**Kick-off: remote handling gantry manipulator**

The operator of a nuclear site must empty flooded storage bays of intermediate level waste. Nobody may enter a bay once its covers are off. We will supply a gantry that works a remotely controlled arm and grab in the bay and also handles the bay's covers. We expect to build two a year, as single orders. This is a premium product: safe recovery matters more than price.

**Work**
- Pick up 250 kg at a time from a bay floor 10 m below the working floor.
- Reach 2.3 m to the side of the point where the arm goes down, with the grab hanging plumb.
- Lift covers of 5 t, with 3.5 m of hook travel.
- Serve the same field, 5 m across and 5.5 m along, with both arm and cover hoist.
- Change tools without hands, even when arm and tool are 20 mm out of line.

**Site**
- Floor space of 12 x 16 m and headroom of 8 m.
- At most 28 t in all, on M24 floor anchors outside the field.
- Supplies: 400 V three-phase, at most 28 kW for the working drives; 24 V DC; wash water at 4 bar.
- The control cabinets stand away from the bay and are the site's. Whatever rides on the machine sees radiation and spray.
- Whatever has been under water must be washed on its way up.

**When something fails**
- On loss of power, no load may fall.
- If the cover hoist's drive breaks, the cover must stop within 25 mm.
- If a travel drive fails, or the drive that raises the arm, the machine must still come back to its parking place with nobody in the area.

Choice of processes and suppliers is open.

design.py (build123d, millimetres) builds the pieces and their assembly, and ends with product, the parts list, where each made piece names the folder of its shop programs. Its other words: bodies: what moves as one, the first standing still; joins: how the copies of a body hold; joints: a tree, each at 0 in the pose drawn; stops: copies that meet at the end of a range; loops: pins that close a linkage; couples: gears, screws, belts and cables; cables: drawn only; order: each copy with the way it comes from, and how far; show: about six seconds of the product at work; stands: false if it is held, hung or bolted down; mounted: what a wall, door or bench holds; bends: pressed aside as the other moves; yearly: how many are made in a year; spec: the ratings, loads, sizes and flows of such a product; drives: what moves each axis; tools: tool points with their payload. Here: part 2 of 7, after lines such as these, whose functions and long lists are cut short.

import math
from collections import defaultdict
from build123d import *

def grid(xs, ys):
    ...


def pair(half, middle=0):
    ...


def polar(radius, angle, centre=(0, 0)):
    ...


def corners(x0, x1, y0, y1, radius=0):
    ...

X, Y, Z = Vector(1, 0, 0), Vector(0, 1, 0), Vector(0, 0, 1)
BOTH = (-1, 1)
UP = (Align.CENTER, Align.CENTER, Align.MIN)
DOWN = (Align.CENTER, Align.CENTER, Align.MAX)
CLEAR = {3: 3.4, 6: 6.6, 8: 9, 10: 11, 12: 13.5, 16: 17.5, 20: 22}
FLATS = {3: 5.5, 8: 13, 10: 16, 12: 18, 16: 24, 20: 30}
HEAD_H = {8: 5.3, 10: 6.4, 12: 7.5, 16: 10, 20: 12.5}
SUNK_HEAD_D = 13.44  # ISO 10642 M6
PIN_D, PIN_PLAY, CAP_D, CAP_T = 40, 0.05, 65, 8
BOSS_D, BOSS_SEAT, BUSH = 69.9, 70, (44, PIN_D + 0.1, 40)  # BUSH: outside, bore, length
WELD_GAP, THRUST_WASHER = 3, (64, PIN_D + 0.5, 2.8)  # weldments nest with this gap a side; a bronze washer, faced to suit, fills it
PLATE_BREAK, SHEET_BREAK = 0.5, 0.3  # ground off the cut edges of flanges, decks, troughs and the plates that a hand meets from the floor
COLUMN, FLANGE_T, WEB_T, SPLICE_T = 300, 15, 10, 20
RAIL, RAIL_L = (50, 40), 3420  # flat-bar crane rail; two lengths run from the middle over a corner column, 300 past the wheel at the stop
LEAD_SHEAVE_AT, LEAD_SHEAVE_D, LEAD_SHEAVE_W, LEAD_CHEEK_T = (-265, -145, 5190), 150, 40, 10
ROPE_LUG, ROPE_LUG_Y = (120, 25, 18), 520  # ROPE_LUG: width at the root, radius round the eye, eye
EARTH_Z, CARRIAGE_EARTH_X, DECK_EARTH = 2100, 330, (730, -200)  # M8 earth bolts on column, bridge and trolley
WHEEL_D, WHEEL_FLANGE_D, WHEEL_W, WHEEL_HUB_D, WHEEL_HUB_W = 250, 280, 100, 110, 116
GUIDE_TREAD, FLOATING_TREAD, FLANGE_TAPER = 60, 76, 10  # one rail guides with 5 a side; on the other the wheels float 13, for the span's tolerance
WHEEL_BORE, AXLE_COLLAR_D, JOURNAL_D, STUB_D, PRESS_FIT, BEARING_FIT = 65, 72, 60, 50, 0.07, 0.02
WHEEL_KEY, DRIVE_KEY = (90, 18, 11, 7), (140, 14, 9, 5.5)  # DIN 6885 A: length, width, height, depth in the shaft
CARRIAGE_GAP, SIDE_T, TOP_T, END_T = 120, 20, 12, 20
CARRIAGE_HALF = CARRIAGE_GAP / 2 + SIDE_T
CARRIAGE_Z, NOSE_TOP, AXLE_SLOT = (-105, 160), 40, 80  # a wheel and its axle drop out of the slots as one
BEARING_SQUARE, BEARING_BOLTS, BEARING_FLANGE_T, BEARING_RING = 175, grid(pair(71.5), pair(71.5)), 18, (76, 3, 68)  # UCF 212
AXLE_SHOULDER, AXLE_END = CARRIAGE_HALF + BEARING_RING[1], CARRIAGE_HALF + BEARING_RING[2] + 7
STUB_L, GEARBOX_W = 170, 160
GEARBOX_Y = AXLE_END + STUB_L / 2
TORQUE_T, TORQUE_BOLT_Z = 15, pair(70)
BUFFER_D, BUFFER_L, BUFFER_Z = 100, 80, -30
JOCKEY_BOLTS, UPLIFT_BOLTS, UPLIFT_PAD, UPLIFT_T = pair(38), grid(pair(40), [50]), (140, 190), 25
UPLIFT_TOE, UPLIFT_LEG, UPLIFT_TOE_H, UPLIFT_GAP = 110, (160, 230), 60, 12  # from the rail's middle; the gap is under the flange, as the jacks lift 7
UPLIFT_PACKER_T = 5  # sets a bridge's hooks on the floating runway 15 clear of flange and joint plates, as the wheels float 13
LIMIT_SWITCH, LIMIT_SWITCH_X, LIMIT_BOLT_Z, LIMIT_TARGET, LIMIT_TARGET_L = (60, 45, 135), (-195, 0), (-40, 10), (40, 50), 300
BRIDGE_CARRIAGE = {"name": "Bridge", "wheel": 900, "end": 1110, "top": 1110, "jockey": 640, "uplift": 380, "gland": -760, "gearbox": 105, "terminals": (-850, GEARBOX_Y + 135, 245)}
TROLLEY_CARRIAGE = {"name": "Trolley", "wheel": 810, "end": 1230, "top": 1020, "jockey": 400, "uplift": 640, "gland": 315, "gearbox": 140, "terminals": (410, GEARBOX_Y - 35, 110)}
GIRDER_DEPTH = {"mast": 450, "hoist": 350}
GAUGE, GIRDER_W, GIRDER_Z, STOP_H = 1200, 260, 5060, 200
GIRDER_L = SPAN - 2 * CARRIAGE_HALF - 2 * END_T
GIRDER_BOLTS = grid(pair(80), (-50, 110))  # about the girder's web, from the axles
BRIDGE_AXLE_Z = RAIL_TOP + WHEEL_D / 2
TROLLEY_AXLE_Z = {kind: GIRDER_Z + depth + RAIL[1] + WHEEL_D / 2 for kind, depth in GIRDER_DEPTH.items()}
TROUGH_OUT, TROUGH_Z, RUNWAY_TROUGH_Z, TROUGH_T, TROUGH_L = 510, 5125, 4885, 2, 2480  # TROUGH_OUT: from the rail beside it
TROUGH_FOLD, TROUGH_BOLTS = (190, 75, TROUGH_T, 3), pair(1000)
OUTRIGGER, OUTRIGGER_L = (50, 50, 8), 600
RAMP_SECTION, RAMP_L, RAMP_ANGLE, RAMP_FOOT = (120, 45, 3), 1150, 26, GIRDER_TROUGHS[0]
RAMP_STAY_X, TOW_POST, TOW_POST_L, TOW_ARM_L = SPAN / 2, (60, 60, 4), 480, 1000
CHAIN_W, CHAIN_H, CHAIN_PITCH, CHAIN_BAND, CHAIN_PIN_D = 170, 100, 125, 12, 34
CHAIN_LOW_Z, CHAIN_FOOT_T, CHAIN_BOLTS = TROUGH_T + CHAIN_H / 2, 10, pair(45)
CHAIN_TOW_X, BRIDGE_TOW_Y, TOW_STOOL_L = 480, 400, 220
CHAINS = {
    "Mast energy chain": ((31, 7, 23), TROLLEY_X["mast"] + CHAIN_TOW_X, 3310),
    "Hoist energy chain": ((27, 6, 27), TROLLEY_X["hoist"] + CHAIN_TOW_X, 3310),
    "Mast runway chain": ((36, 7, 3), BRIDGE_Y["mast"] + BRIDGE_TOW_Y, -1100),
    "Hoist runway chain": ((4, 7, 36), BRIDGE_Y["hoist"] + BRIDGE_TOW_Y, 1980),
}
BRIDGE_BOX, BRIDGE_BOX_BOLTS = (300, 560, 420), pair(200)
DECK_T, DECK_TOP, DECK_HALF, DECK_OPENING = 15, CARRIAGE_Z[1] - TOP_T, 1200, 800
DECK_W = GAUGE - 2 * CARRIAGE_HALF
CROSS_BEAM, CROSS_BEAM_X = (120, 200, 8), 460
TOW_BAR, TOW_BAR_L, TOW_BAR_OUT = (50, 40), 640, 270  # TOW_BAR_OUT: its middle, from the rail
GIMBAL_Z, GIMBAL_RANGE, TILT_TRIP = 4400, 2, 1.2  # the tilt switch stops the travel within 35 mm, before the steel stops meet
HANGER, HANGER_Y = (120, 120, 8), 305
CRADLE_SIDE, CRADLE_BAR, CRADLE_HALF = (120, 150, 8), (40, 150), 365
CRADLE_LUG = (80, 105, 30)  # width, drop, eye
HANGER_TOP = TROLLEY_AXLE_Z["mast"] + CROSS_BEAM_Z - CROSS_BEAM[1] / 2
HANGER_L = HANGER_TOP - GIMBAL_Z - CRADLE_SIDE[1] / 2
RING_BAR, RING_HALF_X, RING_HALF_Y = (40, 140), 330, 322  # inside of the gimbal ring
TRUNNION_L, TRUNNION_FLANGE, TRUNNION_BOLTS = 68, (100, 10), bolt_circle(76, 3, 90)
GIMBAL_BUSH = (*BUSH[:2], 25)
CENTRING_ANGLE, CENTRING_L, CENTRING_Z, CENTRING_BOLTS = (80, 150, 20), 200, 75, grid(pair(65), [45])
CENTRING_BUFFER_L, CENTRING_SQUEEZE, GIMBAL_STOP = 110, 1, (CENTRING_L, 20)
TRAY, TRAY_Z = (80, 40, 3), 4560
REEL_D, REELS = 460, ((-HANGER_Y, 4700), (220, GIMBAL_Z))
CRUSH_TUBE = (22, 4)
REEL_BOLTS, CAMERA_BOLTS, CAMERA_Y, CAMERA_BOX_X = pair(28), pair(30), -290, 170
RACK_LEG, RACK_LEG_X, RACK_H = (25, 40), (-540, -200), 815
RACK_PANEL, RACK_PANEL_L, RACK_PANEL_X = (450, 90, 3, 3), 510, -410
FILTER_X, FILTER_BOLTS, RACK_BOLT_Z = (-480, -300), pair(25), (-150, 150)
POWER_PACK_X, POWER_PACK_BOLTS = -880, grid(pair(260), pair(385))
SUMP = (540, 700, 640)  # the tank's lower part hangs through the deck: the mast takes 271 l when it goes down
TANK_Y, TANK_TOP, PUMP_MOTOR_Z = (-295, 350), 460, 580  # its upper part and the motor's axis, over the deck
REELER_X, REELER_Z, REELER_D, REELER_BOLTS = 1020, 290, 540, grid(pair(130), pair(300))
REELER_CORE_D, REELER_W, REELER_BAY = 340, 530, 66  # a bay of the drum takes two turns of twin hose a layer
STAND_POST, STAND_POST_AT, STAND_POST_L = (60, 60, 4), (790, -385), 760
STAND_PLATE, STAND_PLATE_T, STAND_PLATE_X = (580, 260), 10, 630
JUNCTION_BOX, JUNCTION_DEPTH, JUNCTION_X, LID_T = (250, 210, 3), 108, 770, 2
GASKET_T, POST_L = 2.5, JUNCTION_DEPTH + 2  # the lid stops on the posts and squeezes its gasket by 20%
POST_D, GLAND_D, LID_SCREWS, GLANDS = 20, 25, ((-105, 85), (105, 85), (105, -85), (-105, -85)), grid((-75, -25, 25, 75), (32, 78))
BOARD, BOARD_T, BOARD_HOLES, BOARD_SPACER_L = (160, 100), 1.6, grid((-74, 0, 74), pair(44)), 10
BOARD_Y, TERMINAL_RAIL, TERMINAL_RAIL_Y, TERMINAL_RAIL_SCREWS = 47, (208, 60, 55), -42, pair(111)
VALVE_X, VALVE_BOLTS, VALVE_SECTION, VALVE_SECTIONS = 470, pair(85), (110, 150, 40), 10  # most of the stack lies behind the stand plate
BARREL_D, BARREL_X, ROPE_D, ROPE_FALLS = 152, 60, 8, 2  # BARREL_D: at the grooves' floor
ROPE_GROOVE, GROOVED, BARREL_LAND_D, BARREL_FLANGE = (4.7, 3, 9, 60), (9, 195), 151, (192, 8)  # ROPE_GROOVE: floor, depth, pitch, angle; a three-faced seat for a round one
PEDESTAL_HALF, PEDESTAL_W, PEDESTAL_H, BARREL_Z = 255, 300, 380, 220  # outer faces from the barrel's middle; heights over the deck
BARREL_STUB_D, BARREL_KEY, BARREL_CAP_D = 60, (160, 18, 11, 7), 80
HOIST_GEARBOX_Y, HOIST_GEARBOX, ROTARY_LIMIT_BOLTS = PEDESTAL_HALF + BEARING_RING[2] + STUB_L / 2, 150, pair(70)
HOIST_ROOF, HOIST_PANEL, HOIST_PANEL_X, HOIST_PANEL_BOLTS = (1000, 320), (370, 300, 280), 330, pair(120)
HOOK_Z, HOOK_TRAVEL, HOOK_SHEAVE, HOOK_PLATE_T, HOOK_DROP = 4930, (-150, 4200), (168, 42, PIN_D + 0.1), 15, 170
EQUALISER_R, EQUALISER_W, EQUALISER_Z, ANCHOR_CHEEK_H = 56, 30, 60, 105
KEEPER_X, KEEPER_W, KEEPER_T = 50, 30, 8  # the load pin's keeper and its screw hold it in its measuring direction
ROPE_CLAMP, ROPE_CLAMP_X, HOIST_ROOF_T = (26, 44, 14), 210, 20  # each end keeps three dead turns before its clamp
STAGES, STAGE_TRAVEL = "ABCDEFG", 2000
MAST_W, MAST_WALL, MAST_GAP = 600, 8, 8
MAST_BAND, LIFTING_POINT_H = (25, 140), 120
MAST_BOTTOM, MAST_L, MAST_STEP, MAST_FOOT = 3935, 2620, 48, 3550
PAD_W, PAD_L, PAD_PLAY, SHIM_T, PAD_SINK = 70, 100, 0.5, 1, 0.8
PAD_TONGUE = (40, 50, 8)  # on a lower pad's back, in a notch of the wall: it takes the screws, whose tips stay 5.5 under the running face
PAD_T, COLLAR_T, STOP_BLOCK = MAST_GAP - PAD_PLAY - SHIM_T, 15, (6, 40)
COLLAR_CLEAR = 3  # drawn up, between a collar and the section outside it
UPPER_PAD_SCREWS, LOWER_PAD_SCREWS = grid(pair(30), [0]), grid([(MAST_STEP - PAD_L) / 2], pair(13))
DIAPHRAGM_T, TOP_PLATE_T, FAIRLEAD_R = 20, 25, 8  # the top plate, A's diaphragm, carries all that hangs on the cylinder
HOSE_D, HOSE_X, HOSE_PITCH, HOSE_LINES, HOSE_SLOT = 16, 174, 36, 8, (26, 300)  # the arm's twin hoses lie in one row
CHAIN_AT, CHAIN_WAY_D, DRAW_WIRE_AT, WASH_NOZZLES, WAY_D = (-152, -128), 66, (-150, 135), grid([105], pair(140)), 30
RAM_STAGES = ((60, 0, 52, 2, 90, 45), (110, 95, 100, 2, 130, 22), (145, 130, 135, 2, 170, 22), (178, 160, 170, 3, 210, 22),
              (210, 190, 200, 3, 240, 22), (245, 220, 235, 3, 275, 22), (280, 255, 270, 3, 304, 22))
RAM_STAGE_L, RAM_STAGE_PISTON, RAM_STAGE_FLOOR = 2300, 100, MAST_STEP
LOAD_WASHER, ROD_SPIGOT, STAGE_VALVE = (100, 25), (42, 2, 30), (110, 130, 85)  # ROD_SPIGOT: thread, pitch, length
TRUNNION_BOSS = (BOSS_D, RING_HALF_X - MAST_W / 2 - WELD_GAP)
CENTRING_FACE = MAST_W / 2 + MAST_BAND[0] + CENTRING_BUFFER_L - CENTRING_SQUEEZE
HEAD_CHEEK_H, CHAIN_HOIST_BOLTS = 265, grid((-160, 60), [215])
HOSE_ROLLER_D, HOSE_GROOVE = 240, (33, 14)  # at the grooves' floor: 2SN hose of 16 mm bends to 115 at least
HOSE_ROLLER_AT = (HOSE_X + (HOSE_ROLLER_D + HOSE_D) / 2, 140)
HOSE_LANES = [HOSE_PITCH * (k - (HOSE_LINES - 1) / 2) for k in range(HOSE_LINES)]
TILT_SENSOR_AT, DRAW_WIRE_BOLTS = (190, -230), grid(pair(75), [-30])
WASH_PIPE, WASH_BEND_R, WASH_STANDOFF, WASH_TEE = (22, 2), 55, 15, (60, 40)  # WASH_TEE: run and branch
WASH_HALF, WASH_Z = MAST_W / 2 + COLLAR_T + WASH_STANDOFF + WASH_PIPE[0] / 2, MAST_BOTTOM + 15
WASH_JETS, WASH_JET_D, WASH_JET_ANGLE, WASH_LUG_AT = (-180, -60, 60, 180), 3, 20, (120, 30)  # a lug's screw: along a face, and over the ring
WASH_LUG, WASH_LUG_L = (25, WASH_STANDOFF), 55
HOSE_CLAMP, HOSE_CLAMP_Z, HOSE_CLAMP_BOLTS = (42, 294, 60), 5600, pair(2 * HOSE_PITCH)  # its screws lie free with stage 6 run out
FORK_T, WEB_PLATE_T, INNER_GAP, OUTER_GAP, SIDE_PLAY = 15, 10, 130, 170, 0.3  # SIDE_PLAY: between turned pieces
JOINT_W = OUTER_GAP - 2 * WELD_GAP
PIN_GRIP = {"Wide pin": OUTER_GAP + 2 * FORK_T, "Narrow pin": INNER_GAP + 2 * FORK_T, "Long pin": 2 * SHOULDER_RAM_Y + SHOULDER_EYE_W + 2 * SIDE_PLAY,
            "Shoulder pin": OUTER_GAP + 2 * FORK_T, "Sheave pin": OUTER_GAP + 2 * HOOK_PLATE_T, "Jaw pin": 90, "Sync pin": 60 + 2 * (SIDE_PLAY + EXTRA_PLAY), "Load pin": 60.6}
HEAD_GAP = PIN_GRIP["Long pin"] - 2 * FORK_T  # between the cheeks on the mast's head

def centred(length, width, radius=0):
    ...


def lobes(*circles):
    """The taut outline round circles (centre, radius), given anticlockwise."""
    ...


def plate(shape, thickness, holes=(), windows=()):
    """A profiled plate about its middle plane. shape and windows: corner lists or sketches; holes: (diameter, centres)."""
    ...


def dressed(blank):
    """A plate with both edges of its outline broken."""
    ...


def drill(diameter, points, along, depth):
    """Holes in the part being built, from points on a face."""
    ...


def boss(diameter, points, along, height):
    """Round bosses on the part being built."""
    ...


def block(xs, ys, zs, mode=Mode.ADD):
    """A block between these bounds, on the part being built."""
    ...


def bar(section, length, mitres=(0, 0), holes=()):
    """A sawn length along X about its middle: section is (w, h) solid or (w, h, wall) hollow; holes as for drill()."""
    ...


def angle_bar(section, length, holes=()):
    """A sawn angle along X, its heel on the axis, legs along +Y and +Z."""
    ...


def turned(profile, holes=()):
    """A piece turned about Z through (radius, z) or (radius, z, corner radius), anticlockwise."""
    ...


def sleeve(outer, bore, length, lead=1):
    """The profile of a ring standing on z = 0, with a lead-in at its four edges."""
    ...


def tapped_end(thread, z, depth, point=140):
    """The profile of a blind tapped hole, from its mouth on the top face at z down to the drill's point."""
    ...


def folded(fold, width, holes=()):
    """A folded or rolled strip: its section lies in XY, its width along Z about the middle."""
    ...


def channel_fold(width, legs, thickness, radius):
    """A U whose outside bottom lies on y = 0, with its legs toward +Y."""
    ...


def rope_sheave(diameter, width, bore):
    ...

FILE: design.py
def make_rope_lug():
    """Holds a bridge's recovery rope in the plane of its lead sheave; +Y points away from the rail."""
    (root, r, eye), out = ROPE_LUG, -LEAD_SHEAVE_AT[0]
    shape = [(-root / 2, CARRIAGE_HALF), (root / 2, CARRIAGE_HALF), (r, out - r, r), (r, out + r, r - 5), (-r, out + r, r - 5), (-r, out - r, r)]
    return plate(shape, FLANGE_T, [(eye, [(0, out)])])


def make_uplift_pad():
    return plate(centred(*UPLIFT_PAD, 10), SIDE_T, [(CLEAR[20], UPLIFT_BOLTS)])


def make_uplift_packer():
    return plate(centred(*UPLIFT_PAD, 10), UPLIFT_PACKER_T, [(CLEAR[20], UPLIFT_BOLTS)])


def make_uplift_bracket():
    """Hooks under the flange that carries the rail, and holds 80 kN."""
    root, high, (inner, outer) = CARRIAGE_HALF + SIDE_T, UPLIFT_PAD[1] / 2 - 10, UPLIFT_LEG
    toe = -WHEEL_D / 2 - RAIL[1] - FLANGE_T - UPLIFT_GAP
    heel = toe - UPLIFT_TOE_H
    return plate([(root, high), (root, -high), (inner, -high, 25), (inner, toe, 8), (UPLIFT_TOE, toe, 3), (UPLIFT_TOE, heel, 20), (outer, heel, 40), (outer, -30, 40), (root + 30, high)], UPLIFT_T)


def make_limit_switch():
    """Its back is y = 0, and its sensing face looks down."""
    w, d, h = LIMIT_SWITCH
    with BuildPart() as part:
        block(pair(w / 2), (-d, 0), (CARRIAGE_Z[0], CARRIAGE_Z[0] + h))
        fillet(part.edges().filter_by(Axis.Y), 8)
        drill(CLEAR[8], [(0, 0, z) for z in LIMIT_BOLT_Z], -Y, d)
    return part.part


def make_limit_target():
    return bar(LIMIT_TARGET, LIMIT_TARGET_L)


def make_wheel(tread_w):
    bore, hub, tread, flange = WHEEL_BORE / 2, WHEEL_HUB_D / 2, WHEEL_D / 2, WHEEL_FLANGE_D / 2
    flare = (flange - tread) * math.tan(math.radians(FLANGE_TAPER))
    face = [(bore, WHEEL_HUB_W / 2 - 1), (bore + 1, WHEEL_HUB_W / 2), (hub, WHEEL_HUB_W / 2), (hub + 8, WHEEL_W / 2), (flange - 3, WHEEL_W / 2), (flange, WHEEL_W / 2 - 3), (flange, tread_w / 2 + flare), (tread, tread_w / 2)]
    blank = turned([(r, -z) for r, z in face] + face[::-1])
    _, width, height, depth = WHEEL_KEY
    with BuildPart() as part:
        add(blank)
        block((0, bore + height - depth + 0.4), pair(width / 2), pair(WHEEL_HUB_W), Mode.SUBTRACT)
    return part.part


def keyed(profile, *keys):
    """A turned shaft with keyways on +X: (key, shaft diameter, z of its middle)."""
    blank = turned(profile)
    with BuildPart() as part:
        add(blank)
        for (length, width, _, depth), diameter, z in keys:
            with BuildSketch(Plane((diameter / 2 - depth, 0, z), x_dir=Z, z_dir=X)):
                SlotOverall(length, width)
            extrude(amount=depth + 1, mode=Mode.SUBTRACT)
    return part.part


def axle_profile(stub_end):
    """From the plain end at -Z over the wheel's seat and the collar that it is pressed against to the other journal, and on over a gearbox stub if there is one."""
    seat, collar, journal, stub = (WHEEL_BORE + PRESS_FIT) / 2, AXLE_COLLAR_D / 2, (JOURNAL_D + BEARING_FIT) / 2, (STUB_D - 0.02) / 2
    end, shoulder, hub, relief = AXLE_END, AXLE_SHOULDER, WHEEL_HUB_W / 2, (WHEEL_BORE - 0.5) / 2
    half, centre_hole = [(journal - 1, end), (journal, end - 1), (journal, shoulder)], [(4, end), (0, end - 4)]
    middle = [(relief, -shoulder), (relief, -hub - 2), (seat, -hub), (seat, hub), (collar, hub), (collar, shoulder - 1), (collar - 1, shoulder)]
    tip = [(stub, end), (stub, end + STUB_L - 1), (stub - 1, end + STUB_L), *tapped_end(16, end + STUB_L, 28)] if stub_end else centre_hole
    return [*((r, -z) for r, z in centre_hole[::-1] + half), *middle, *half[::-1], *tip]


def make_idler_axle():
    return keyed(axle_profile(False), (WHEEL_KEY, WHEEL_BORE, 0))


def make_drive_axle():
    return keyed(axle_profile(True), (WHEEL_KEY, WHEEL_BORE, 0), (DRIVE_KEY, STUB_D, GEARBOX_Y))


def parallel_key(key):
    with BuildPart() as part:
        with BuildSketch():
            SlotOverall(key[0], key[1])
        extrude(amount=key[2])
    return part.part


def make_wheel_key():
    return parallel_key(WHEEL_KEY)


def make_drive_key():
    return parallel_key(DRIVE_KEY)


def make_bearing_housing():
    flange = plate(centred(BEARING_SQUARE, BEARING_SQUARE, 16), BEARING_FLANGE_T, [(CLEAR[16], BEARING_BOLTS)])
    with BuildPart() as part:
        add(Pos(0, 0, BEARING_FLANGE_T / 2) * flange)
        with Locations((0, 0, BEARING_FLANGE_T)):
            Cone(72, 64, 30, align=UP)
        drill(BEARING_RING[0] + 0.1, [(0, 0, 0)], Z, 50)
    return part.part


def make_bearing_ring():
    diameter, low, high = BEARING_RING
    return turned([(JOURNAL_D / 2, low), (diameter / 2, low), (diameter / 2, high), (JOURNAL_D / 2, high)])


def finned_motor(start, along, diameter, length):
    """A braked motor with its ribs, fan cowl and encoder, on the part being built."""
    with BuildSketch(Plane(start, z_dir=along)) as ribbed:
        Circle(diameter / 2 - 10)
        with PolarLocations(diameter / 2 - 10, 12):
            Rectangle(20, 6)
    extrude(ribbed.sketch, amount=0.55 * length, dir=along)
    boss(diameter + 6, [start], along, 14)
    boss(diameter + 4, [Vector(start) + along * 0.55 * length], along, 0.37 * length)
    boss(60, [start], along, length)


def make_bridge_gearmotor():
    """About its hollow shaft, which lies along Y."""
    half = BRIDGE_CARRIAGE["gearbox"]
    with BuildPart() as part:
        with BuildSketch(Plane.XZ):
            with Locations((0, 80)):
                RectangleRounded(2 * half, 400, 25)
        extrude(amount=GEARBOX_W / 2, both=True)
        finned_motor((0, GEARBOX_W / 2, 145), Y, 160, 300)
        block(pair(50), (120, 215), (210, 275))
        gearbox_holes(half)
    return part.part


def make_trolley_gearmotor():
    """About its hollow shaft, which lies along Y; the motor points to -X."""
    half = TROLLEY_CARRIAGE["gearbox"]
    with BuildPart() as part:
        with BuildSketch(Plane.XZ):
            RectangleRounded(2 * half, 2 * half, 30)
        extrude(amount=GEARBOX_W / 2, both=True)
        boss(150, [(-half, 0, -10)], -X, 70)
        finned_motor((-half - 70, 0, -10), -X, 165, 470)
        block((-400, -280), pair(50), (55, 125))
        gearbox_holes(half, ends=[1])
    return part.part


def gearbox_holes(half, ends=BOTH, stub=STUB_D):
    drill(stub + 25, [(0, -GEARBOX_W, 0)], Y, 2 * GEARBOX_W - 75)
    for end in ends:
        drill(12, [(end * half, 0, z) for z in TORQUE_BOLT_Z], -X * end, 24)


def hollow_shaft(stub=STUB_D, key=DRIVE_KEY):
    _, width, height, depth = key
    with BuildPart() as part:
        Cylinder(stub / 2 + 12.4, STUB_L)
        Cylinder(stub / 2, STUB_L, mode=Mode.SUBTRACT)
        block((0, stub / 2 + height - depth + 0.3), pair(width / 2), pair(STUB_L), Mode.SUBTRACT)
    return part.part


def make_bridge_gearmotor_shaft():
    return hollow_shaft()


def make_trolley_gearmotor_shaft():
    return hollow_shaft()


def make_buffer(length):
    return turned([(6, 0), (BUFFER_D / 2, 0), (BUFFER_D / 2, length, 12), (0, length), (0, 24), (6, 24)])


def make_jockey_unit():
    """Hangs from z = 0, its wheel 8 clear of the rail."""
    axle_z = -(CARRIAGE_Z[1] - TOP_T + WHEEL_D / 2 - 8 - 55)
    with BuildPart() as part:
        block(pair(58), pair(50), (-35, 0))
        boss(90, [(0, 0, 0)], -Z, 135)
        block(pair(40), pair(48), (-150, -135))
        for y in pair(42):
            block(pair(30), pair(6, y), (axle_z - 20, -150))
        boss(110, [(0, -30, axle_z)], Y, 60)
        boss(30, [(0, -48, axle_z)], Y, 96)
        drill(12, [(x, 0, 0) for x in JOCKEY_BOLTS], -Z, 24)
    return part.part


# ---------------------------------------------------------------- Bridges


def make_girder_flange():
    return dressed(plate(centred(GIRDER_L, GIRDER_W), FLANGE_T))


def make_girder_web(kind):
    return plate(corners(*pair(GIRDER_L / 2), FLANGE_T, GIRDER_DEPTH[kind] - FLANGE_T), WEB_T)


def make_girder_plate(kind):
    """Bolts the girder to an end carriage, and rises as the cross-travel stop."""
    half, depth = GIRDER_W / 2, GIRDER_DEPTH[kind]
    shape = [(-half, 0), (half, 0), (half, depth + 15), (60, depth + STOP_H, 15), (-60, depth + STOP_H, 15), (-half, depth + 15)]
    return plate(shape, END_T, [(CLEAR[20], [(y, BRIDGE_AXLE_Z - GIRDER_Z + z) for y, z in GIRDER_BOLTS])])


def make_girder_rail():
    return bar(RAIL, GIRDER_L / 2)


def make_outrigger():
    """Carries a trough beside a girder or a runway."""
    reach = TROUGH_OUT - WEB_T / 2
    return bar(OUTRIGGER, OUTRIGGER_L, holes=[(8, [(OUTRIGGER_L / 2 - reach, 0, OUTRIGGER[1] / 2)], -Z, OUTRIGGER[2])])


def make_trough():
    """The edges of both rims are broken."""
    blank = folded(channel_fold(*TROUGH_FOLD), TROUGH_L - 4, [(CLEAR[8], [(0, 0, z) for z in TROUGH_BOLTS], Y, TROUGH_T)])
    with BuildPart() as part:
        add(blank)
        chamfer(part.edges().filter_by(Axis.Z).group_by(Axis.Y)[-1], SHEET_BREAK)
    return part.part


def make_cable_ramp():
    return bar(RAMP_SECTION, RAMP_L)


def ramp_stay_length():
    return (RAMP_STAY_X - RAMP_FOOT) * math.tan(math.radians(RAMP_ANGLE)) + TROUGH_Z - BRIDGE_AXLE_Z - CARRIAGE_Z[1]


def make_ramp_stay():
    """A gusset on the end carriage that carries the sloping cable duct."""
    slope, high = math.tan(math.radians(RAMP_ANGLE)), ramp_stay_length()
    return plate([(-50, 0), (50, 0), (120, high + 120 * slope), (-120, high - 120 * slope)], WEB_T)


def make_tow_post():
    return bar(TOW_POST, TOW_POST_L, (RAMP_ANGLE, 0))


def make_tow_arm():
    """Leads the recovery supply to the head of the duct."""
    return bar(TOW_POST, TOW_ARM_L)


def make_tow_stool():
    """Lifts a bridge's tow bar to the runway chain's upper run"""
    return bar(TOW_POST, TOW_STOOL_L)


def chain_pivots(name):
    """An energy chain's pivots, along and over its trough, from the fixed to the moving end."""
    (low, bend, high), tow, _ = CHAINS[name]
    radius = CHAIN_PITCH / 2 / math.sin(math.pi / 2 / bend)
    middle = (tow - high * CHAIN_PITCH, CHAIN_LOW_Z + radius)
    return ([(middle[0] + k * CHAIN_PITCH, CHAIN_LOW_Z) for k in range(low, 0, -1)] + [polar(radius, 270 - 180 * k / bend, middle) for k in range(bend)]
            + [(middle[0] + k * CHAIN_PITCH, middle[1] + radius) for k in range(high + 1)])


def make_energy_chain(name):
    pivots, foot = chain_pivots(name), CHAINS[name][2]
    links = [Location(((a[0] + b[0]) / 2, (a[1] + b[1]) / 2), math.degrees(math.atan2(b[1] - a[1], b[0] - a[0]))) for a, b in zip(pivots, pivots[1:])]
    with BuildPart() as part:
        with BuildSketch(Plane.XZ.offset(CHAIN_W / 2 - CHAIN_BAND)) as band:
            with Locations(*pivots):
                Circle(CHAIN_H / 2)
            with Locations(*links):
                Rectangle(CHAIN_PITCH, CHAIN_H - 14)
        extrude(amount=CHAIN_BAND)
        extrude(Pos(0, CHAIN_W - CHAIN_BAND) * band.sketch, amount=CHAIN_BAND)
        with BuildSketch(Plane.XZ):
            with Locations(*links[1::2]):
                with Locations((0, CHAIN_H / 2 - 14), (0, 14 - CHAIN_H / 2)):
                    Rectangle(CHAIN_PITCH, 8)
        extrude(amount=CHAIN_W / 2 - CHAIN_BAND, both=True)
        boss(CHAIN_PIN_D, [(x, -CHAIN_W / 2, z) for x, z in pivots], -Y, 4)
        block(pair(25, foot), pair(CHAIN_W / 2), (TROUGH_T, TROUGH_T + CHAIN_FOOT_T))
        drill(CLEAR[8], [(foot, 0, 0)], Z, 2 * CHAIN_FOOT_T)
    return part.part


def make_tow_bracket():
    """Hangs from the tow bar and straddles the chain's last link."""
    inside = CHAIN_W / 2 + 5
    with BuildPart() as part:
        block(pair(45), pair(inside + CHAIN_BAND), (-CHAIN_H - 25, 0))
        block(pair(45), pair(inside), (-CHAIN_H - 25, -24), Mode.SUBTRACT)
        drill(12, [(0, y, 0) for y in CHAIN_BOLTS], -Z, 24)
    return part.part


def make_bridge_box():
    d, w, h = BRIDGE_BOX
    with BuildPart() as part:
        block(pair(d / 2), pair(w / 2), (0, h))
        block((d / 2, d / 2 + 6), pair(w / 2 - 15), (15, h - 15))
        boss(50, [(0, -w / 2, h - 80)], -Y, 30)
        drill(12, [(0, y, 0) for y in BRIDGE_BOX_BOLTS], Z, 20)
    return part.part


# ---------------------------------------------------------------- Mast trolley and gimbal


def deck(holes, *openings):
    """Fills the frame between the carriages."""
    quarter = [(DECK_HALF, DECK_W / 2 - 110, 20), (TROLLEY_CARRIAGE["top"], DECK_W / 2)]
    half = quarter + [(-p[0], *p[1:]) for p in reversed(quarter)]
    return plate(half + [(-p[0], -p[1], *p[2:]) for p in half], DECK_T, [*holes, (8, [DECK_EARTH])], openings)


def centring_bolts():
    return [p for a, b in CENTRING_BOLTS for s in BOTH for p in ((s * (CENTRING_FACE + b), a), (a, s * (CENTRING_FACE + b)))]


def make_trolley_deck():
    units = [(POWER_PACK_X + x, y) for x, y in POWER_PACK_BOLTS] + [(REELER_X + x, y) for x, y in REELER_BOLTS]
    well = corners(*pair(SUMP[0] / 2 + 10, POWER_PACK_X), *pair(SUMP[1] / 2 + 10), 10)
    return dressed(deck([(12, units), (16, centring_bolts())], centred(DECK_OPENING - 4, DECK_OPENING - 4, 20), well))


def make_cross_beam():
    """Vented below; the holes on top clear the tips of the centring brackets' bolts."""
    _, height, wall = CROSS_BEAM
    tips = [(x, y, height / 2 - wall) for x, out in CENTRING_BOLTS for y in pair(CENTRING_FACE + out - CROSS_BEAM_X)]
    return bar(CROSS_BEAM, DECK_W, holes=[(10, [(0, 0, -height / 2)], Z, wall), (22, tips, Z, wall)])


def make_tow_bar():
    return bar(TOW_BAR, TOW_BAR_L, holes=[(CLEAR[12], [(TOW_BAR_OUT - TROUGH_OUT + y, 0, -TOW_BAR[1] / 2) for y in CHAIN_BOLTS], Z, TOW_BAR[1])])


def make_hanger():
    """X is up, +Y looks outward."""
    z = REELS[0][1] - HANGER_TOP + HANGER_L / 2
    return bar(HANGER, HANGER_L, holes=[(CRUSH_TUBE[0], [(z + dz, -HANGER[0] / 2, 0) for dz in REEL_BOLTS], Y, HANGER[0])])


def make_cradle_side():
    w, h, wall = CRADLE_SIDE
    reel = (CRUSH_TUBE[0], [(REELS[1][0], -w / 2, z) for z in REEL_BOLTS], Y, w)
    return bar(CRADLE_SIDE, 2 * CRADLE_HALF, holes=[reel, (8, [(CAMERA_Y + y, 0, -h / 2) for y in CAMERA_BOLTS], Z, wall)])


def make_crush_tube():
    """Welded through a hollow section, so that a reel's bolt clamps solid steel."""
    return tube(CRUSH_TUBE, HANGER[0])


def trunnion_holes(thickness):
    return [(PIN_D, [(0, -thickness / 2, 0)], Y, thickness), (10, [(x, -thickness / 2, z) for x, z in TRUNNION_BOLTS], Y, thickness)]


def make_cradle_bar():
    w = CRADLE_BAR[0]
    box = (8, [(CAMERA_BOX_X + x, -w / 2, 0) for x in CAMERA_BOLTS], Y, w)
    return bar(CRADLE_BAR, 2 * CROSS_BEAM_X + CRADLE_SIDE[0], holes=[*trunnion_holes(w), box])


def make_cradle_lug():
    """Hangs from y = 0; a sling goes here when the arm is taken off."""
    w, drop, eye = CRADLE_LUG
    return plate([(-w / 2, 0), (-w / 2, -drop, w / 2 - 1), (w / 2, -drop, w / 2 - 1), (w / 2, 0)], SIDE_T, [(eye, [(0, w / 2 - drop)])])


def make_ring_side():
    return bar(RING_BAR, 2 * RING_HALF_Y, holes=trunnion_holes(RING_BAR[0]))


def make_ring_end():
    w = RING_BAR[0]
    return bar(RING_BAR, 2 * (RING_HALF_X + w), holes=[(BOSS_SEAT, [(0, -w / 2, 0)], Y, w)])


def bronze_bush(sizes):
    outer, bore, length = sizes
    return turned(sleeve(outer + PRESS_FIT, bore, length, 0.6))


def make_gimbal_bush():
    return bronze_bush(GIMBAL_BUSH)


def make_thrust_washer(sizes=THRUST_WASHER):
    outer, bore, thickness = sizes
    return turned(corners(bore / 2, outer / 2, 0, thickness))


def make_centring_bracket():
    """Holds one of the four buffers that keep the mast plumb"""
    wall = CENTRING_ANGLE[2]
    return angle_bar(CENTRING_ANGLE, CENTRING_L, [(CLEAR[16], [(x, y, 0) for x, y in CENTRING_BOLTS], Z, wall), (CLEAR[12], [(0, 0, CENTRING_Z)], Y, wall)])


def gimbal_stop_length():
    height, angle = TROLLEY_AXLE_Z["mast"] + DECK_TOP + GIMBAL_STOP[1] - GIMBAL_Z, math.radians(GIMBAL_RANGE)
    return round(CENTRING_FACE - (MAST_W / 2 + MAST_BAND[0]) / math.cos(angle) - height * math.tan(angle), 1)


def make_gimbal_stop():
    """Meets the mast's band at the end of the gimbal's range"""
    return bar(GIMBAL_STOP, gimbal_stop_length())


def make_cradle_tray():
    return bar(TRAY, 2 * CROSS_BEAM_X + HANGER[0])


def wash_ring_run():
    straight = 2 * (WASH_HALF - WASH_BEND_R)
    return ((straight - WASH_TEE[0]) / 2, straight, straight, straight, (straight - WASH_TEE[0]) / 2)


def wash_jets():
    """Each jet's start in the pipe's middle and its way: down past the stepped collars, and inward."""
    way = (-Z).rotate(Axis.X, -WASH_JET_ANGLE)
    return [(Vector(x, WASH_HALF).rotate(Axis.Z, 90 * k), way.rotate(Axis.Z, 90 * k)) for k in range(4) for x in WASH_JETS]


def make_wash_ring():
    """Lies round the fixed section's mouth and sprays the others as they come up; fed at both ends."""
    (d, wall), half, end = WASH_PIPE, WASH_HALF, WASH_TEE[0] / 2
    with BuildPart() as part:
        with BuildLine():
            FilletPolyline((half, end), (half, half), (-half, half), (-half, -half), (half, -half), (half, -end), radius=WASH_BEND_R)
        with BuildSketch(Plane((half, end, 0), z_dir=Y)):
            Circle(d / 2)
            Circle(d / 2 - wall, mode=Mode.SUBTRACT)
        sweep()
        for start, way in wash_jets():
            drill(WASH_JET_D, [start], way, d / 2)
    return part.part


def make_ring_lug():
    """Welded behind the wash ring, and screwed to the collar; X is up."""
    return bar(WASH_LUG, WASH_LUG_L, holes=[(CLEAR[8], [(WASH_LUG_AT[1] / 2, 0, -WASH_STANDOFF / 2)], Z, WASH_STANDOFF)])


def make_wash_tee():
    (d, wall), (run, branch) = WASH_PIPE, WASH_TEE
    with BuildPart() as part:
        boss(d, [(0, -run / 2, 0)], Y, run)
        boss(14, [(0, 0, 0)], X, branch)
        drill(d - 2 * wall, [(0, -run / 2, 0)], Y, run)
        drill(10, [(0, 0, 0)], X, branch)
    return part.part


def make_reel():
    r = REEL_D / 2
    profile = [(0, 0), (48, 0), (48, 60), (150, 70), (150, 110), (r, 110), (r, 118), (130, 125), (130, 195), (r, 202), (r, 210), (110, 220), (100, 270), (0, 270)]
    return turned(profile, [(12, [(x, 0, 0) for x in REEL_BOLTS], Z, 24)])


def make_camera():
    """Hangs from z = 0."""
    with BuildPart() as part:
        block(pair(45), pair(35), (-8, 0))
        boss(30, [(0, 0, 0)], -Z, 70)
        boss(110, [(0, 0, -60)], -Z, 70)
        with Locations((0, 0, -130)):
            Sphere(48)
        drill(CLEAR[8], [(x, 0, 0) for x in CAMERA_BOLTS], -Z, 8)
    return part.part


def make_sensor_case():
    with BuildPart() as part:
        block(pair(45), pair(30), (0, 8))
        block(pair(18), pair(30), (8, 45))
        drill(CLEAR[8], [(x, 0, 0) for x in CAMERA_BOLTS], Z, 8)
    return part.part


def make_rack_leg():
    middle = (RACK_H + 10 - RACK_PANEL[0]) / 2
    return bar(RACK_LEG, RACK_H - 10, holes=[(8, [(middle + z, -RACK_LEG[0] / 2, 0) for z in RACK_BOLT_Z], Y, RACK_LEG[0])])


def make_rack_panel():
    """Stands before the legs, its flanges to the front; X is up. The filter bowls show in its windows."""
    height, _, t, _ = RACK_PANEL
    legs = [(z, 0, x - RACK_PANEL_X) for x, z in grid(RACK_LEG_X, RACK_BOLT_Z)]
    heads = [(height / 2 - 55, 0, x + dx - RACK_PANEL_X) for x, dx in grid(FILTER_X, FILTER_BOLTS)]
    blank = folded(channel_fold(*RACK_PANEL), RACK_PANEL_L, [(CLEAR[8], legs + heads, Y, t)])
    with BuildPart() as part:
        add(blank)
        with BuildSketch(Plane.XZ):
            with Locations(*[(-30, x - RACK_PANEL_X) for x in FILTER_X]):
                RectangleRounded(310, 76, 10)
        extrude(amount=-t, mode=Mode.SUBTRACT)
    return part.part


def make_oil_filter():
    with BuildPart() as part:
        block(pair(38), (0, 80), (-40, 25))
        boss(70, [(0, 40, -40)], -Z, 290)
        boss(30, [(0, 40, -330)], -Z, 130)
        drill(8, [(x, 0, 0) for x in FILTER_BOLTS], Y, 16)
    return part.part


def make_power_pack():
    with BuildPart() as part:
        block(pair(290), pair(410), (0, 10))
        block(pair(SUMP[0] / 2), pair(SUMP[1] / 2), (-SUMP[2], 0))
        block(pair(280), TANK_Y, (10, TANK_TOP))
        finned_motor((0, -210, PUMP_MOTOR_Z), Y, 260, 560)
        block(pair(100), pair(150), (TANK_TOP, TANK_TOP + 20))
        boss(90, [(x, 200, TANK_TOP) for x in pair(200)], Z, 110)
        drill(CLEAR[12], [(x, y, 0) for x, y in POWER_PACK_BOLTS], Z, 10)
    return part.part


def make_hose_reeler():
    with BuildPart() as part:
        for y in pair(295):
            block(pair(160), pair(35, y), (0, 10))
            with BuildSketch(Plane.XZ.offset(-y)):
                Polygon((-105, 10), (105, 10), (55, REELER_Z + 55), (-55, REELER_Z + 55), align=None)
            extrude(amount=8, both=True)
        for s in BOTH:
            boss(REELER_D, [(0, s * REELER_W / 2, REELER_Z)], Y * s, 10)
        boss(REELER_CORE_D, [(0, -REELER_W / 2, REELER_Z)], Y, REELER_W)
        boss(90, [(0, -345, REELER_Z)], Y, 800)
        drill(CLEAR[12], [(x, y, 0) for x, y in REELER_BOLTS], Z, 10)
    return part.part


def make_stand_post():
    return bar(STAND_POST, STAND_POST_L)


def make_stand_plate():
    inside = [(x, BOARD_Y + z) for x, z in BOARD_HOLES] + grid(TERMINAL_RAIL_SCREWS, [TERMINAL_RAIL_Y])
    valve_x, (w, h, _) = VALVE_X - STAND_PLATE_X, VALVE_SECTION
    holes = [(3, about((STAND_PLATE_X - JUNCTION_X, 0), inside)), (10, grid([valve_x + x for x in VALVE_BOLTS], [0]))]
    return plate(centred(*STAND_PLATE, 10), STAND_PLATE_T, holes, [corners(*pair(w / 2 + 3, valve_x), *pair(h / 2 + 3), 5)])

def make_junction_box():
    return bar(JUNCTION_BOX, JUNCTION_DEPTH, holes=[(GLAND_D + 0.5, [(z - JUNCTION_DEPTH / 2, y, -JUNCTION_BOX[1] / 2) for y, z in GLANDS], Z, JUNCTION_BOX[2])])


def make_junction_lid():
    return plate(centred(*JUNCTION_BOX[:2], 6), LID_T, [(CLEAR[8], LID_SCREWS)])


def make_lid_gasket():
    w, h, _ = JUNCTION_BOX
    return plate(centred(w, h, 6), GASKET_T, windows=[centred(w - 16, h - 16, 3)])


def make_cover_post():
    """Welded at its foot; a cover or lid is screwed to its head."""
    return turned([(0, 0), (POST_D / 2, 0), (POST_D / 2, POST_L - 1), (POST_D / 2 - 1, POST_L), *tapped_end(8, POST_L, 18)])


def make_gland(thread, bore, length):
    r, b = thread / 2, bore / 2
    return turned([(b, -length), (r, -length), (r, 0), (r + 3.5, 0), (r + 3.5, 5), (r + 0.5, 5), (r + 0.5, 8), (r + 3, 8), (r + 3, 22), (b + 2.5, 28), (b, 28)])


def make_gland_nut(thread):
    with BuildPart() as part:
        with BuildSketch():
            RegularPolygon(thread / 2 + 2.5, 6, major_radius=False)
            Circle(thread / 2, mode=Mode.SUBTRACT)
        extrude(amount=4)
    return part.part


def make_board_spacer():
    return turned([(1.6, 0), (3, 0), (3, BOARD_SPACER_L), (1.6, BOARD_SPACER_L)])


def make_marshalling_board():
    """Fuses, suppression diodes and terminals for the sensors' supply and the three holding valves."""
    with BuildPart() as part:
        with BuildSketch():
            Rectangle(*BOARD)
            with Locations(*BOARD_HOLES):
                Circle(1.6, mode=Mode.SUBTRACT)
        extrude(amount=BOARD_T)
    return part.part


def make_terminal_rail():
    """Double-deck terminals on a 35 mm top-hat rail (EN 60715)"""
    length, width, height = TERMINAL_RAIL
    with BuildPart() as part:
        block(pair(length / 2 + 14), pair(17.5), (0, 7.5))
        block(pair(length / 2 + 14), pair(12.5), (1, 7.5), Mode.SUBTRACT)
        block(pair(length / 2), pair(width / 2), (7.5, 35))
        block(pair(length / 2), pair(width / 4), (35, height))
        drill(CLEAR[3], [(x, 0, 0) for x in TERMINAL_RAIL_SCREWS], Z, 1)
    return part.part


def make_valve_bank():
    """Its flange stands on z = 0."""
    (w, h, t), front = VALVE_SECTION, 110
    with BuildPart() as part:
        block(pair(w / 2 - 2), pair(h / 2 - 2), (front - t * VALVE_SECTIONS, front))
        for k in range(VALVE_SECTIONS):
            block(pair(w / 2), pair(h / 2), (front - t * (k + 1) + 1, front - t * k))
        block(pair(110), pair(60), (0, 10))
        boss(34, [(x, y, 90) for x in (-w / 2 - 50, w / 2) for y in pair(54)], X, 50)
        drill(CLEAR[10], [(x, 0, 0) for x in VALVE_BOLTS], Z, 10)
    return part.part


# ---------------------------------------------------------------- Cover hoist


def make_crab_deck():
    return dressed(deck([], corners(*pair(PEDESTAL_HALF - SIDE_T - 20, BARREL_X), *pair(160), 20)))


def make_pedestal():
    """The barrel goes in through its slot."""
    with BuildSketch() as slot:
        with Locations((PEDESTAL_W / 2, BARREL_Z)):
            SlotCenterToCenter(PEDESTAL_W, AXLE_SLOT)
    shape = [(-PEDESTAL_W / 2 - 60, 0), (PEDESTAL_W / 2 + 60, 0), (PEDESTAL_W / 2, PEDESTAL_H), (-PEDESTAL_W / 2, PEDESTAL_H)]
    return plate(shape, SIDE_T, [(16, [(y, BARREL_Z + z) for y, z in BEARING_BOLTS])], [slot.sketch])


def make_anchor_cheek():
    """Two of these span the pedestals and carry the load pin."""
    return plate(corners(*pair(PEDESTAL_HALF - SIDE_T), 0, ANCHOR_CHEEK_H), FORK_T, [(PIN_D, [(0, EQUALISER_Z)]), (8, [(KEEPER_X, EQUALISER_Z)])])


def make_equaliser():
    return rope_sheave(2 * EQUALISER_R + 22, EQUALISER_W, PIN_D + 0.1)


def make_load_pin():
    r, grip = (PIN_D - PIN_PLAY) / 2, PIN_GRIP["Load pin"]
    pin = turned([(0, -40), (CAP_D / 2, -40), (CAP_D / 2, 0), (r, 0), (r, grip - 1), (r - 1, grip), *tapped_end(16, grip, 26)])
    with BuildPart() as part:
        add(pin)
        block(pair(KEEPER_W / 2), (0, KEEPER_X + KEEPER_W / 2), (-KEEPER_T, 0))
        drill(CLEAR[8], [(0, KEEPER_X, 0)], -Z, KEEPER_T)
    return part.part


def make_hoist_roof():
    """Ties the pedestals."""
    return dressed(plate(centred(*HOIST_ROOF, 20), HOIST_ROOF_T, [(CLEAR[12], grid([HOIST_PANEL_X - BARREL_X], HOIST_PANEL_BOLTS))]))


def make_hoist_bracket():
    """Takes the torque of the hoist's gearmotor or of the arrester."""
    return plate([(-110, 0), (110, 0), (60, BARREL_Z + 110, 20), (-60, BARREL_Z + 110, 20)], TORQUE_T, [(CLEAR[12], grid([0], [BARREL_Z + z for z in TORQUE_BOLT_Z]))])


def barrel_section(stock=0):
    land, crest, flange, journal, stub = BARREL_LAND_D / 2, BARREL_D / 2 + ROPE_GROOVE[1] + stock, BARREL_FLANGE[0] / 2, (JOURNAL_D + BEARING_FIT) / 2, (BARREL_STUB_D - 0.02) / 2
    face, shoulder, end, collar = PEDESTAL_HALF - SIDE_T - WELD_GAP, PEDESTAL_HALF + BEARING_RING[1], HOIST_GEARBOX_Y - STUB_L / 2, AXLE_COLLAR_D / 2
    half = [(land, GROOVED[0]), (crest, GROOVED[0]), (crest, GROOVED[1]), (land, GROOVED[1]), (land, face - BARREL_FLANGE[1]), (flange, face - BARREL_FLANGE[1]),
            (flange, face - 2), (flange - 2, face), (collar, face), (collar, shoulder), (journal, shoulder), (journal, end), (stub, end + 1),
            (stub, end + STUB_L - 1), (stub - 1, end + STUB_L), *tapped_end(16, end + STUB_L, 28)]
    return [(r, -z) for r, z in reversed(half)] + half


def make_barrel():
    """The rope's ends wind inward in a right-hand and a left-hand groove, so the hook rises plumb."""
    floor, depth, pitch, angle = ROPE_GROOVE
    root, rim, mouth = BARREL_D / 2, BARREL_D / 2 + depth + 0.3, floor / 2 + (depth + 0.3) * math.tan(math.radians(angle / 2))
    shaft = keyed(barrel_section(), *((BARREL_KEY, BARREL_STUB_D, z) for z in pair(HOIST_GEARBOX_Y)))
    clamp_hole = turned([(0, 0), *reversed(tapped_end(12, 0, 26, point=118))])
    with BuildPart() as turn:
        with BuildLine():
            Helix(pitch, pitch, root)
        with BuildSketch(Plane.XZ):
            Polygon((root, -floor / 2), (rim, -mouth), (rim, mouth), (root, floor / 2), align=None)
        sweep(is_frenet=True)
    with BuildPart() as part:
        add(shaft)
        split(bisect_by=Plane.XY)
        with Locations(*[(0, 0, z) for z in range(0, GROOVED[1] + pitch, pitch)]):
            add(turn.part, mode=Mode.SUBTRACT)
        with Locations(Plane((0, BARREL_LAND_D / 2, ROPE_CLAMP_X), z_dir=Y)):
            add(clamp_hole, mode=Mode.SUBTRACT)
        mirror(about=Plane.XY)
    return part.part


def make_barrel_key():
    return parallel_key(BARREL_KEY)


def make_barrel_cap():
    return turned(sleeve(BARREL_CAP_D, CLEAR[16], CAP_T, 0.5))


def make_rotary_limit():
    """Its bell stands on the arrester's face, over the barrel's end."""
    with BuildPart() as part:
        block(pair(85), pair(50), (0, 8))
        Cylinder(50, 45, align=UP)
        block(pair(50), pair(50), (45, 140))
        drill(90, [(0, 0, 0)], Z, 40)
        drill(12.1, [(0, 0, 40)], Z, 30)
        drill(24, [(0, 0, 59.9)], Z, 10.2)
        drill(CLEAR[8], [(x, 0, 0) for x in ROTARY_LIMIT_BOLTS], Z, 8)
    return part.part


def make_rotary_limit_shaft():
    """Its socket sits on the hexagon of the barrel's end screw."""
    foot = (STUB_L - GEARBOX_W) / 2 + CAP_T + 1
    shaft = turned([(0, foot), (18, foot), (18, 32), (6, 32), (6, 60), (11.5, 60), (11.5, 70), (0, 70)])
    with BuildPart() as part:
        add(shaft)
        with BuildSketch(Plane.XY.offset(foot)):
            RegularPolygon(FLATS[16] / 2 + 0.02, 6, major_radius=False)
        extrude(amount=HEAD_H[16] - 1, mode=Mode.SUBTRACT)
    return part.part


def make_rope_clamp():
    """Lies on the barrel, whose axis is X."""
    length, width, height = ROPE_CLAMP
    with BuildPart() as part:
        block(pair(length / 2), pair(width / 2), (0, BARREL_D / 2 + height))
        drill(BARREL_LAND_D, [(-length / 2, 0, 0)], X, length)
        drill(ROPE_D, [(length / 2 - 1, -width / 2, (BARREL_D + ROPE_D) / 2 - 1)], Y, width)
        drill(CLEAR[12], [(0, 0, 0)], Z, BARREL_D)
    return part.part


def make_hoist_gearmotor():
    with BuildPart() as part:
        with BuildSketch(Plane.XZ):
            RectangleRounded(2 * HOIST_GEARBOX, 2 * HOIST_GEARBOX, 30)
        extrude(amount=GEARBOX_W / 2, both=True)
        finned_motor((-HOIST_GEARBOX, 0, 20), -X, 195, 450)
        gearbox_holes(HOIST_GEARBOX, [1], BARREL_STUB_D)
    return part.part


def make_hoist_gearmotor_shaft():
    return hollow_shaft(BARREL_STUB_D, BARREL_KEY)


def make_arrester():
    with BuildPart() as part:
        boss(2 * HOIST_GEARBOX - 10, [(0, -GEARBOX_W / 2, 0)], Y, GEARBOX_W)
        block((0, HOIST_GEARBOX), pair(50), pair(95))
        drill(8, [(0, -GEARBOX_W / 2, z) for z in ROTARY_LIMIT_BOLTS], Y, 16)
        gearbox_holes(HOIST_GEARBOX, [1], BARREL_STUB_D)
    return part.part


def make_arrester_shaft():
    return hollow_shaft(BARREL_STUB_D, BARREL_KEY)


def make_hoist_panel():
    w, d, h = HOIST_PANEL
    with BuildPart() as part:
        block(pair(w / 2), pair(d / 2), (0, h))
        block(pair(70), (-d / 2 - 25, -d / 2), (50, 190))
        drill(12, [(0, y, 0) for y in HOIST_PANEL_BOLTS], Z, 20)
    return part.part


def make_hook_cheek():
    return plate(lobes(((0, 0), HOOK_SHEAVE[0] / 2 + 15), ((0, -HOOK_DROP), 50)), HOOK_PLATE_T, [(PIN_D, [(0, 0), (0, -HOOK_DROP)])])


def make_hook_sheave():
    return rope_sheave(HOOK_SHEAVE[0] + 12, HOOK_SHEAVE[1] - 0.3, HOOK_SHEAVE[2])


def make_sheave_spacer():
    return turned(sleeve(70, PIN_D + 0.2, JOINT_W / 2 - HOOK_SHEAVE[1]))


def make_hook():
    """Its crosshead lies along Y at the origin."""
    with BuildPart() as part:
        boss(80, [(0, -JOINT_W / 2, 0)], Y, JOINT_W)
        boss(50, [(0, 0, 0)], -Z, 110)
        with BuildSketch(Plane.XZ):
            with Locations((0, -165)):
                Circle(85)
            with Locations((8, -155)):
                Circle(36, mode=Mode.SUBTRACT)
            Polygon((8, -155), (95, -135), (50, -75), align=None, mode=Mode.SUBTRACT)
        extrude(amount=22, both=True)
        drill(PIN_D + 0.1, [(0, -JOINT_W / 2, 0)], Y, JOINT_W)
    return part.part


# ---------------------------------------------------------------- Mast


def section_width(stage):
    return MAST_W - 2 * (MAST_WALL + MAST_GAP) * stage


def section_span(stage):
    """Bottom and top of a section; the last one reaches down to the foot."""
    bottom = MAST_BOTTOM - MAST_STEP * stage
    return (MAST_FOOT if stage == len(STAGES) - 1 else bottom, bottom + MAST_L)


def collar_height(stage):
    return section_span(stage - 1)[0] - section_span(stage)[0] - COLLAR_CLEAR if stage else 135


def collar_screw_z(stage):
    return MAST_STEP / 2 if stage < len(STAGES) - 1 else collar_height(stage) / 2


def pad_lanes(stage):
    """The middles of the two strips along each face of a section on which pads lie."""
    return pair((section_width(stage) - PAD_W) / 2)


def collar_screws(stage):
    """Along a face; they hold the pads that guide the next section, and on the last section the collar."""
    return [lane + x for lane in pad_lanes(stage + 1) for _, x in LOWER_PAD_SCREWS]


def make_mast_wall(stage):
    """Four of these, each lapping the next, are welded into a section. The origin is at the foot, on the face's middle."""
    half, (bottom, top), (high, wide, _) = section_width(stage) / 2, section_span(stage), PAD_TONGUE
    shape, holes = corners(-half, half - MAST_WALL, 0, top - bottom), []
    if stage < len(STAGES) - 1:
        for left, right in (pair(wide / 2 + 0.5, lane) for lane in reversed(pad_lanes(stage + 1))):
            shape[1:1] = [(left, 0), (left, high + 2, 2), (right, high + 2, 2), (right, 0)]
    else:
        holes += [(8, grid(collar_screws(stage), [collar_screw_z(stage)])), (CLEAR[8], grid(HOSE_CLAMP_BOLTS, [HOSE_CLAMP_Z - bottom]))]
    if stage:
        holes.append((6, grid(pad_lanes(stage), [top - bottom - PAD_L / 2 + z for z, _ in UPPER_PAD_SCREWS])))
    return plate(shape, MAST_WALL, holes)


def make_band_bar():
    """Spreads a centring buffer's push to the corners of the outer section"""
    return bar(MAST_BAND, MAST_W)


def make_trunnion_bar():
    """Carries a trunnion's boss, inside the gimbal ring"""
    return bar(MAST_BAND, MAST_W, holes=[(BOSS_SEAT, [(0, -MAST_BAND[0] / 2, 0)], Y, MAST_BAND[0])])


def collar_section(stage):
    return (COLLAR_T, collar_height(stage))


def make_collar_bar(stage):
    """Four of these, each lapping one corner, are welded to the walls and to each other: the ring takes the pads' push on a section's mouth.
    The last section has no pads, and its bars are screwed on."""
    holes = [(CLEAR[8], grid(collar_screws(stage), [collar_screw_z(stage)]))]
    if not stage:
        holes.append((8, [(WASH_LUG_AT[0], WASH_Z - MAST_BOTTOM + WASH_LUG_AT[1])]))
    across_bar = [(d, [(x - COLLAR_T / 2, -COLLAR_T / 2, z - collar_height(stage) / 2) for x, z in points], Y, COLLAR_T) for d, points in holes]
    return bar(collar_section(stage), section_width(stage) + COLLAR_T, holes=across_bar)


def diaphragm_thickness(stage):
    return DIAPHRAGM_T if stage else TOP_PLATE_T


def diaphragm_blank(stage):
    w, (slot_w, slot_l) = section_width(stage) - 2, HOSE_SLOT
    holes = [(RAM_STAGES[stage][2] + 0.6, [(0, 0)]), (CHAIN_WAY_D, [CHAIN_AT]), (WAY_D, [DRAW_WIRE_AT]), (WAY_D if stage else 16, WASH_NOZZLES)]
    if not stage:
        holes.append((8, [(DRAW_WIRE_AT[0] + x, DRAW_WIRE_AT[1] + y) for x, y in DRAW_WIRE_BOLTS] + grid(pair(CAMERA_BOLTS[1], TILT_SENSOR_AT[0]), TILT_SENSOR_AT[1:])))
    with BuildSketch() as slot:
        with Locations((HOSE_X, 0)):
            SlotOverall(slot_l, slot_w, rotation=90)
    return plate(centred(w, w, 3), diaphragm_thickness(stage), holes, [slot.sketch])


def make_diaphragm(stage):
    """Closes a section's top and hangs it on its stage of the cylinder. Hoses and chain run through ways with rounded edges;
    the draw wire and the inner wash jets have holes that lie in line through all sections."""
    blank = diaphragm_blank(stage)
    with BuildPart() as part:
        add(blank)
        faces = part.faces().filter_by(Axis.Z)
        ways = [face.inner_wires().sort_by_distance((*middle, 0))[0] for face in faces for middle in ((HOSE_X, 0), CHAIN_AT)]
        fillet([edge for way in ways for edge in way.edges()], FAIRLEAD_R)
    return part.part


def make_upper_pad():
    """X is up; its running face is z = 0."""
    with BuildPart() as part:
        Box(PAD_L, PAD_W, PAD_T, align=DOWN)
        with Locations(*UPPER_PAD_SCREWS):
            CounterSinkHole(CLEAR[6] / 2, SUNK_HEAD_D / 2 + PAD_SINK, counter_sink_angle=90)
    return part.part


def make_lower_pad():
    """X is up; its back is z = 0."""
    with BuildPart() as part:
        Box(PAD_L, PAD_W, PAD_T, align=DOWN)
        with Locations(((PAD_TONGUE[0] - PAD_L) / 2, 0)):
            Box(*PAD_TONGUE, align=UP)
        with Locations(*LOWER_PAD_SCREWS):
            Hole(4)
    return part.part


def make_upper_shim():
    return plate(centred(PAD_L, PAD_W), SHIM_T, [(CLEAR[6], UPPER_PAD_SCREWS)])


def make_lower_shim():
    foot, (high, wide, _) = -PAD_L / 2, PAD_TONGUE
    notch = [(foot, wide / 2 + 0.1), (foot + high + 0.1, wide / 2 + 0.1), (foot + high + 0.1, -wide / 2 - 0.1), (foot, -wide / 2 - 0.1)]
    return plate(centred(PAD_L, PAD_W) + notch, SHIM_T)


def make_stop_block():
    return bar(STOP_BLOCK, PAD_W)


def nut_seat(stage):
    """Over a stage's shoulder; the load washer lies under the rod's nut."""
    return diaphragm_thickness(stage) + (0 if stage else LOAD_WASHER[1])


def ram_thread_length(stage):
    return nut_seat(stage) + RAM_STAGES[stage][5] + 2


def make_ram_stage(stage):
    """One tube of the multistage cylinder with its gland and piston, its shoulder at z = 0."""
    (tube, bore, thread, *_), top, low = RAM_STAGES[stage], ram_thread_length(stage), -RAM_STAGE_L
    outside = [(tube / 2, low), (tube / 2, 0), (thread / 2, 0), (thread / 2, top)]
    if stage < len(STAGES) - 1:
        piston = RAM_STAGES[stage + 1][1] / 2 - 0.05
        outside[:1] = [(piston, low), (piston, low + RAM_STAGE_PISTON), (tube / 2, low + RAM_STAGE_PISTON)]
    if not stage:
        spigot, _, length = ROD_SPIGOT
        return turned([(0, low), *outside, (spigot / 2, top), (spigot / 2, top + length), (0, top + length)])
    neck, gland, floor = RAM_STAGES[stage - 1][0] / 2 + 0.05, low + RAM_STAGE_PISTON + MAST_STEP + STAGE_TRAVEL, low + RAM_STAGE_FLOOR
    return turned([(0, low), *outside, (neck, top), (neck, gland), (bore / 2, gland), (bore / 2, floor), (0, floor)])


def make_load_washer():
    return turned(sleeve(LOAD_WASHER[0], RAM_STAGES[0][2] + 0.4, LOAD_WASHER[1]))


def make_stage_valve():
    """Screwed on to the rod's spigot."""
    with BuildPart() as part:
        Box(*STAGE_VALVE, align=UP)
        boss(30, [(x, STAGE_VALVE[1] / 2, z) for x, z in grid((-36, 0, 36), (22, 62))], Y, 40)
        drill(ROD_SPIGOT[0], [(0, 0, 0)], Z, ROD_SPIGOT[2] + 2)
    return part.part


def make_draw_wire_encoder():
    """Stands on z = 0; its wire leaves at the origin."""
    with BuildPart() as part:
        block(pair(90), (-60, 0), (0, 8))
        block(pair(60), (-85, 25), (0, 150))
        drill(CLEAR[8], [(x, y, 0) for x, y in DRAW_WIRE_BOLTS], Z, 8)
    return part.part


def make_lock_nut(stage):
    _, _, thread, _, diameter, height = RAM_STAGES[stage]
    with BuildPart() as part:
        with BuildSketch():
            Circle(diameter / 2)
            Circle(thread / 2, mode=Mode.SUBTRACT)
            with PolarLocations(diameter / 2, 4):
                Rectangle(8, 12, mode=Mode.SUBTRACT)
        extrude(amount=height)
    return part.part


def make_trunnion_boss():
    return turned(sleeve(TRUNNION_BOSS[0], GIMBAL_BUSH[0], TRUNNION_BOSS[1]))


def make_head_cheek():
    """The stage valve's hoses and cable pass its window."""
    x, z = HOSE_ROLLER_AT
    shape = [(-275, 0), (x - 10, 0), (x + 45, z - 45, 40), (x + 45, z + 45, 40), (150, z + 45, 20), (130, HEAD_CHEEK_H, 15), (-205, HEAD_CHEEK_H, 15)]
    return plate(shape, FORK_T, [(PIN_D, [HOSE_ROLLER_AT]), (CLEAR[20], CHAIN_HOIST_BOLTS)], [corners(*pair(65), 80, 150, 30)])


def make_hose_roller():
    """A groove for each twin hose."""
    (width, depth), floor, length = HOSE_GROOVE, HOSE_ROLLER_D / 2, HEAD_GAP - 2 * WELD_GAP
    profile = sleeve(HOSE_ROLLER_D + 2 * depth, PIN_D + 0.3, length)
    edges = [pair(width / 2, length / 2 + lane) for lane in HOSE_LANES]
    profile[3:3] = [p for near, far in edges for p in ((floor + depth, near), (floor, near), (floor, far), (floor + depth, far))]
    return turned(profile)
